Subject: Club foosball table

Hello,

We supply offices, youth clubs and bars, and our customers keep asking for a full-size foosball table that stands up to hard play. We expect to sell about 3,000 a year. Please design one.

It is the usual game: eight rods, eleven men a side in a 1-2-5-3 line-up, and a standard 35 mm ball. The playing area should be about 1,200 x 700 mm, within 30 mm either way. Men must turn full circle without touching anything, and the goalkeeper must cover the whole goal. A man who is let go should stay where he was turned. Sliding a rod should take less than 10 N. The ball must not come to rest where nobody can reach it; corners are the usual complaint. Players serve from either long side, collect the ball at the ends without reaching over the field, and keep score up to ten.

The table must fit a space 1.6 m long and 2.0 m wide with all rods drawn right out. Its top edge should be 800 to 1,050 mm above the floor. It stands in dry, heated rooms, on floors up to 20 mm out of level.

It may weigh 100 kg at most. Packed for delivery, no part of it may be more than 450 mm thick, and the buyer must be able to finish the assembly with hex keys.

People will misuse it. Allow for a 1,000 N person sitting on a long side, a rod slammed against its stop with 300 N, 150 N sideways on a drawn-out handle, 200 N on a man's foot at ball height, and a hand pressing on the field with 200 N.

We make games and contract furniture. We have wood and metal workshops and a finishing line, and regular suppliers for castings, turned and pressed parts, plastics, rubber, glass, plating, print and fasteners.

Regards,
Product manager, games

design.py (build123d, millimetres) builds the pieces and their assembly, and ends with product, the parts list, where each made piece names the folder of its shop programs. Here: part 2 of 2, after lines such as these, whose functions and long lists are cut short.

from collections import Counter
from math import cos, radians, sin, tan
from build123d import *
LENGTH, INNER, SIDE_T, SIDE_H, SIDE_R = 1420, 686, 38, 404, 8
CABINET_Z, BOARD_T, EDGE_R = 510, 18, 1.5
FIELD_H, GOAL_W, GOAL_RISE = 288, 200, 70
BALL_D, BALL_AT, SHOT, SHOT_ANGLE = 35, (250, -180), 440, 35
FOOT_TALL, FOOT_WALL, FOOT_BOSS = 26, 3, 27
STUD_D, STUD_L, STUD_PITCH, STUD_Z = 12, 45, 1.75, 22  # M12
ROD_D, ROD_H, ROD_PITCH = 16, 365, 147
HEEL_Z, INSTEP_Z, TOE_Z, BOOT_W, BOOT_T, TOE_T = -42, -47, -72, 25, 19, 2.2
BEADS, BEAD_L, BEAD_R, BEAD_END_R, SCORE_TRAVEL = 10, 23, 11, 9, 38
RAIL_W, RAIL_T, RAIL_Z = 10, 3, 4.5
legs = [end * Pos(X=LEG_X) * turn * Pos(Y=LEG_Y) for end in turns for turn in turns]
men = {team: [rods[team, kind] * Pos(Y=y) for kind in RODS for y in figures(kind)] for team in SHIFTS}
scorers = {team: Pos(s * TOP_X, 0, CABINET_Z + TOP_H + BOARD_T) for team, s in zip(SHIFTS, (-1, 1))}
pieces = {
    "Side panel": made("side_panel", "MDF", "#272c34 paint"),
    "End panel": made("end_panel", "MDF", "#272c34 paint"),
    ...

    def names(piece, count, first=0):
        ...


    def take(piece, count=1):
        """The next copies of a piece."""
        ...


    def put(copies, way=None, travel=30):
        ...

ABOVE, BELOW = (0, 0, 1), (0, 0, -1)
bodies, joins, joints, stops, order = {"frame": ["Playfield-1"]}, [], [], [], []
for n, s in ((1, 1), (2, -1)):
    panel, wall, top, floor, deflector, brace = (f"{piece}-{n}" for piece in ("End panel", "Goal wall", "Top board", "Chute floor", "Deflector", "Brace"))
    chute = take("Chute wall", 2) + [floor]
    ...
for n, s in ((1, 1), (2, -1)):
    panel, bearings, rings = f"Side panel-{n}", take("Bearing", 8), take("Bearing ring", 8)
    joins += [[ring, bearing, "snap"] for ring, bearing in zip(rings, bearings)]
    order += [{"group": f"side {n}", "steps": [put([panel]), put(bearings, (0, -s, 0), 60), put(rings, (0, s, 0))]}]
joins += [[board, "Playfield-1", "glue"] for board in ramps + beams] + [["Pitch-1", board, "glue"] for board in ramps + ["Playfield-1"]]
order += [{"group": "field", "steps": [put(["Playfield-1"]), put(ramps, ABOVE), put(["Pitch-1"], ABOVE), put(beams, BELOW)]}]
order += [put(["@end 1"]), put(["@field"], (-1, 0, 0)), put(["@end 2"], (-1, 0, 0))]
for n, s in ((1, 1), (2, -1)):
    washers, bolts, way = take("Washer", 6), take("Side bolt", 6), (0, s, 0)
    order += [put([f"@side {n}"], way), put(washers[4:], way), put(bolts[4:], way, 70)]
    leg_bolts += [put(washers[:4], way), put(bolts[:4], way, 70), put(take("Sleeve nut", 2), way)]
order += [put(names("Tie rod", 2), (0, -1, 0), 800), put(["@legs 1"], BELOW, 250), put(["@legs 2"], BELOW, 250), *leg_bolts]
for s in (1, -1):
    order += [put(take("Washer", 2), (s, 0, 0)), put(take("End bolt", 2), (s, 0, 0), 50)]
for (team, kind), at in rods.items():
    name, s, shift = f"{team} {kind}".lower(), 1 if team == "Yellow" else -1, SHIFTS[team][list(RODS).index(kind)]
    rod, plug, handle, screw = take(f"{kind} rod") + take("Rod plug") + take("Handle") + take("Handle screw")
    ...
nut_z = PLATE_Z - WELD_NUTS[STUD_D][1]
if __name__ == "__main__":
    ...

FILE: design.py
    for n, leg in enumerate(legs, 1):
        name, (foot, stud, pad) = f"leveller {n}", take("Foot") + take("Foot stud") + take("Foot pad")
        bodies[name] = [foot, stud, pad]
        joins += [[foot, stud, "overmould"], [pad, foot, "glue"]]
        joints += [{"name": name, "type": "screw", "on": "frame", "moves": name, "at": list(leg.position), "axis": [0, 0, 1], "pitch": STUD_PITCH,
                    "range": [(nut_z - STUD_Z - STUD_L) * 360 / STUD_PITCH, (nut_z - FOOT_TALL) * 360 / STUD_PITCH], "comes_out": True}]
        order += [{"group": name, "steps": [put([stud]), put([foot], BELOW), put([pad], BELOW)]}, put(["@" + name], BELOW, 60)]

    # Scorers: a bead slides once those before it have gone, and stays by friction on the level rail
    for team, at in scorers.items():
        (far, near), row, gone = names(f"{team} post", 2), names(f"{team} bead", BEADS), {}
        for copy in row:
            name = copy.lower()
            bodies[name] = [copy]
            joints += [{"name": name, "type": "slide", "on": "frame", "moves": name, "at": list((at * Pos(Z=RAIL_Z)).position), "axis": [0, 1, 0],
                        "range": [0, SCORE_TRAVEL], "after": dict(gone)}]
            gone[name] = SCORE_TRAVEL
        order += [{"group": team, "steps": [put([f"{team} rail-1"]), put([near], (0, -1, 0)), *[put([copy], (0, 1, 0), 300) for copy in row[::-1]], put([far], (0, 1, 0))]},
                  put(["@" + team], ABOVE), put(take("Post screw", 2), ABOVE)]

    # The ball rolls freely over the field and down the chutes
    bodies["ball"] = ["Ball-1"]
    joints += [{"name": "ball", "type": "slide", "on": "frame", "moves": "ball", "at": [*BALL_AT, CABINET_Z + FIELD_H + BALL_D / 2],
                "axis": [cos(radians(SHOT_ANGLE)), sin(radians(SHOT_ANGLE)), 0], "range": [0, SHOT], "loose": True}]
    order += [put(["Ball-1"], ABOVE, 150)]

    product = {
        "name": "Foosball table", "yearly": 3000, "pieces": pieces, "bodies": bodies, "joins": joins, "joints": joints, "stops": stops, "order": order,
        "show": [
            {"move": {"yellow midfield.slide": -100, "black midfield.slide": -90, "yellow defence.slide": -240, "black attack.slide": -180, "yellow goalkeeper.slide": -90}, "seconds": 1},
            {"move": {"yellow midfield.turn": -360, "black attack.turn": -360, "yellow defence.slide": -60, "black goalkeeper.slide": 25}, "seconds": 1.2},
            {"move": {"yellow attack.slide": -50, "yellow attack.turn": 70, "black defence.slide": 40, "black midfield.slide": 0}, "seconds": 0.9},
            {"move": {"yellow attack.turn": 0}, "seconds": 0.2, "steady": True},
            {"move": {"yellow attack.turn": -70, "ball": SHOT}, "seconds": 0.7, "steady": True},
            {"move": {"yellow attack.turn": 0, "yellow bead-1": SCORE_TRAVEL}, "seconds": 1},
            {"move": {"yellow attack.slide": 0, "black attack.slide": 0, "yellow goalkeeper.slide": 0, "yellow midfield.slide": 0}, "seconds": 1}],
        "carries": [{"on": ["Side panel-2"], "newtons": 1000}],
        "spec": {"size": [LENGTH, None, CABINET_Z + SIDE_H],
                 "loads": [{"on": "Playfield-1", "newtons": 200}, {"joint": "yellow attack.slide", "newtons": 300}, {"on": "Handle-2", "newtons": 150},
                           {"on": "Yellow figure-10", "newtons": 200, "way": [-1, 0, 0],
                            "at": list((men["Yellow"][9] * Pos(X=BOOT_T / 2, Z=FIELD_H + BALL_D / 2 - ROD_H)).position)}]},
    }
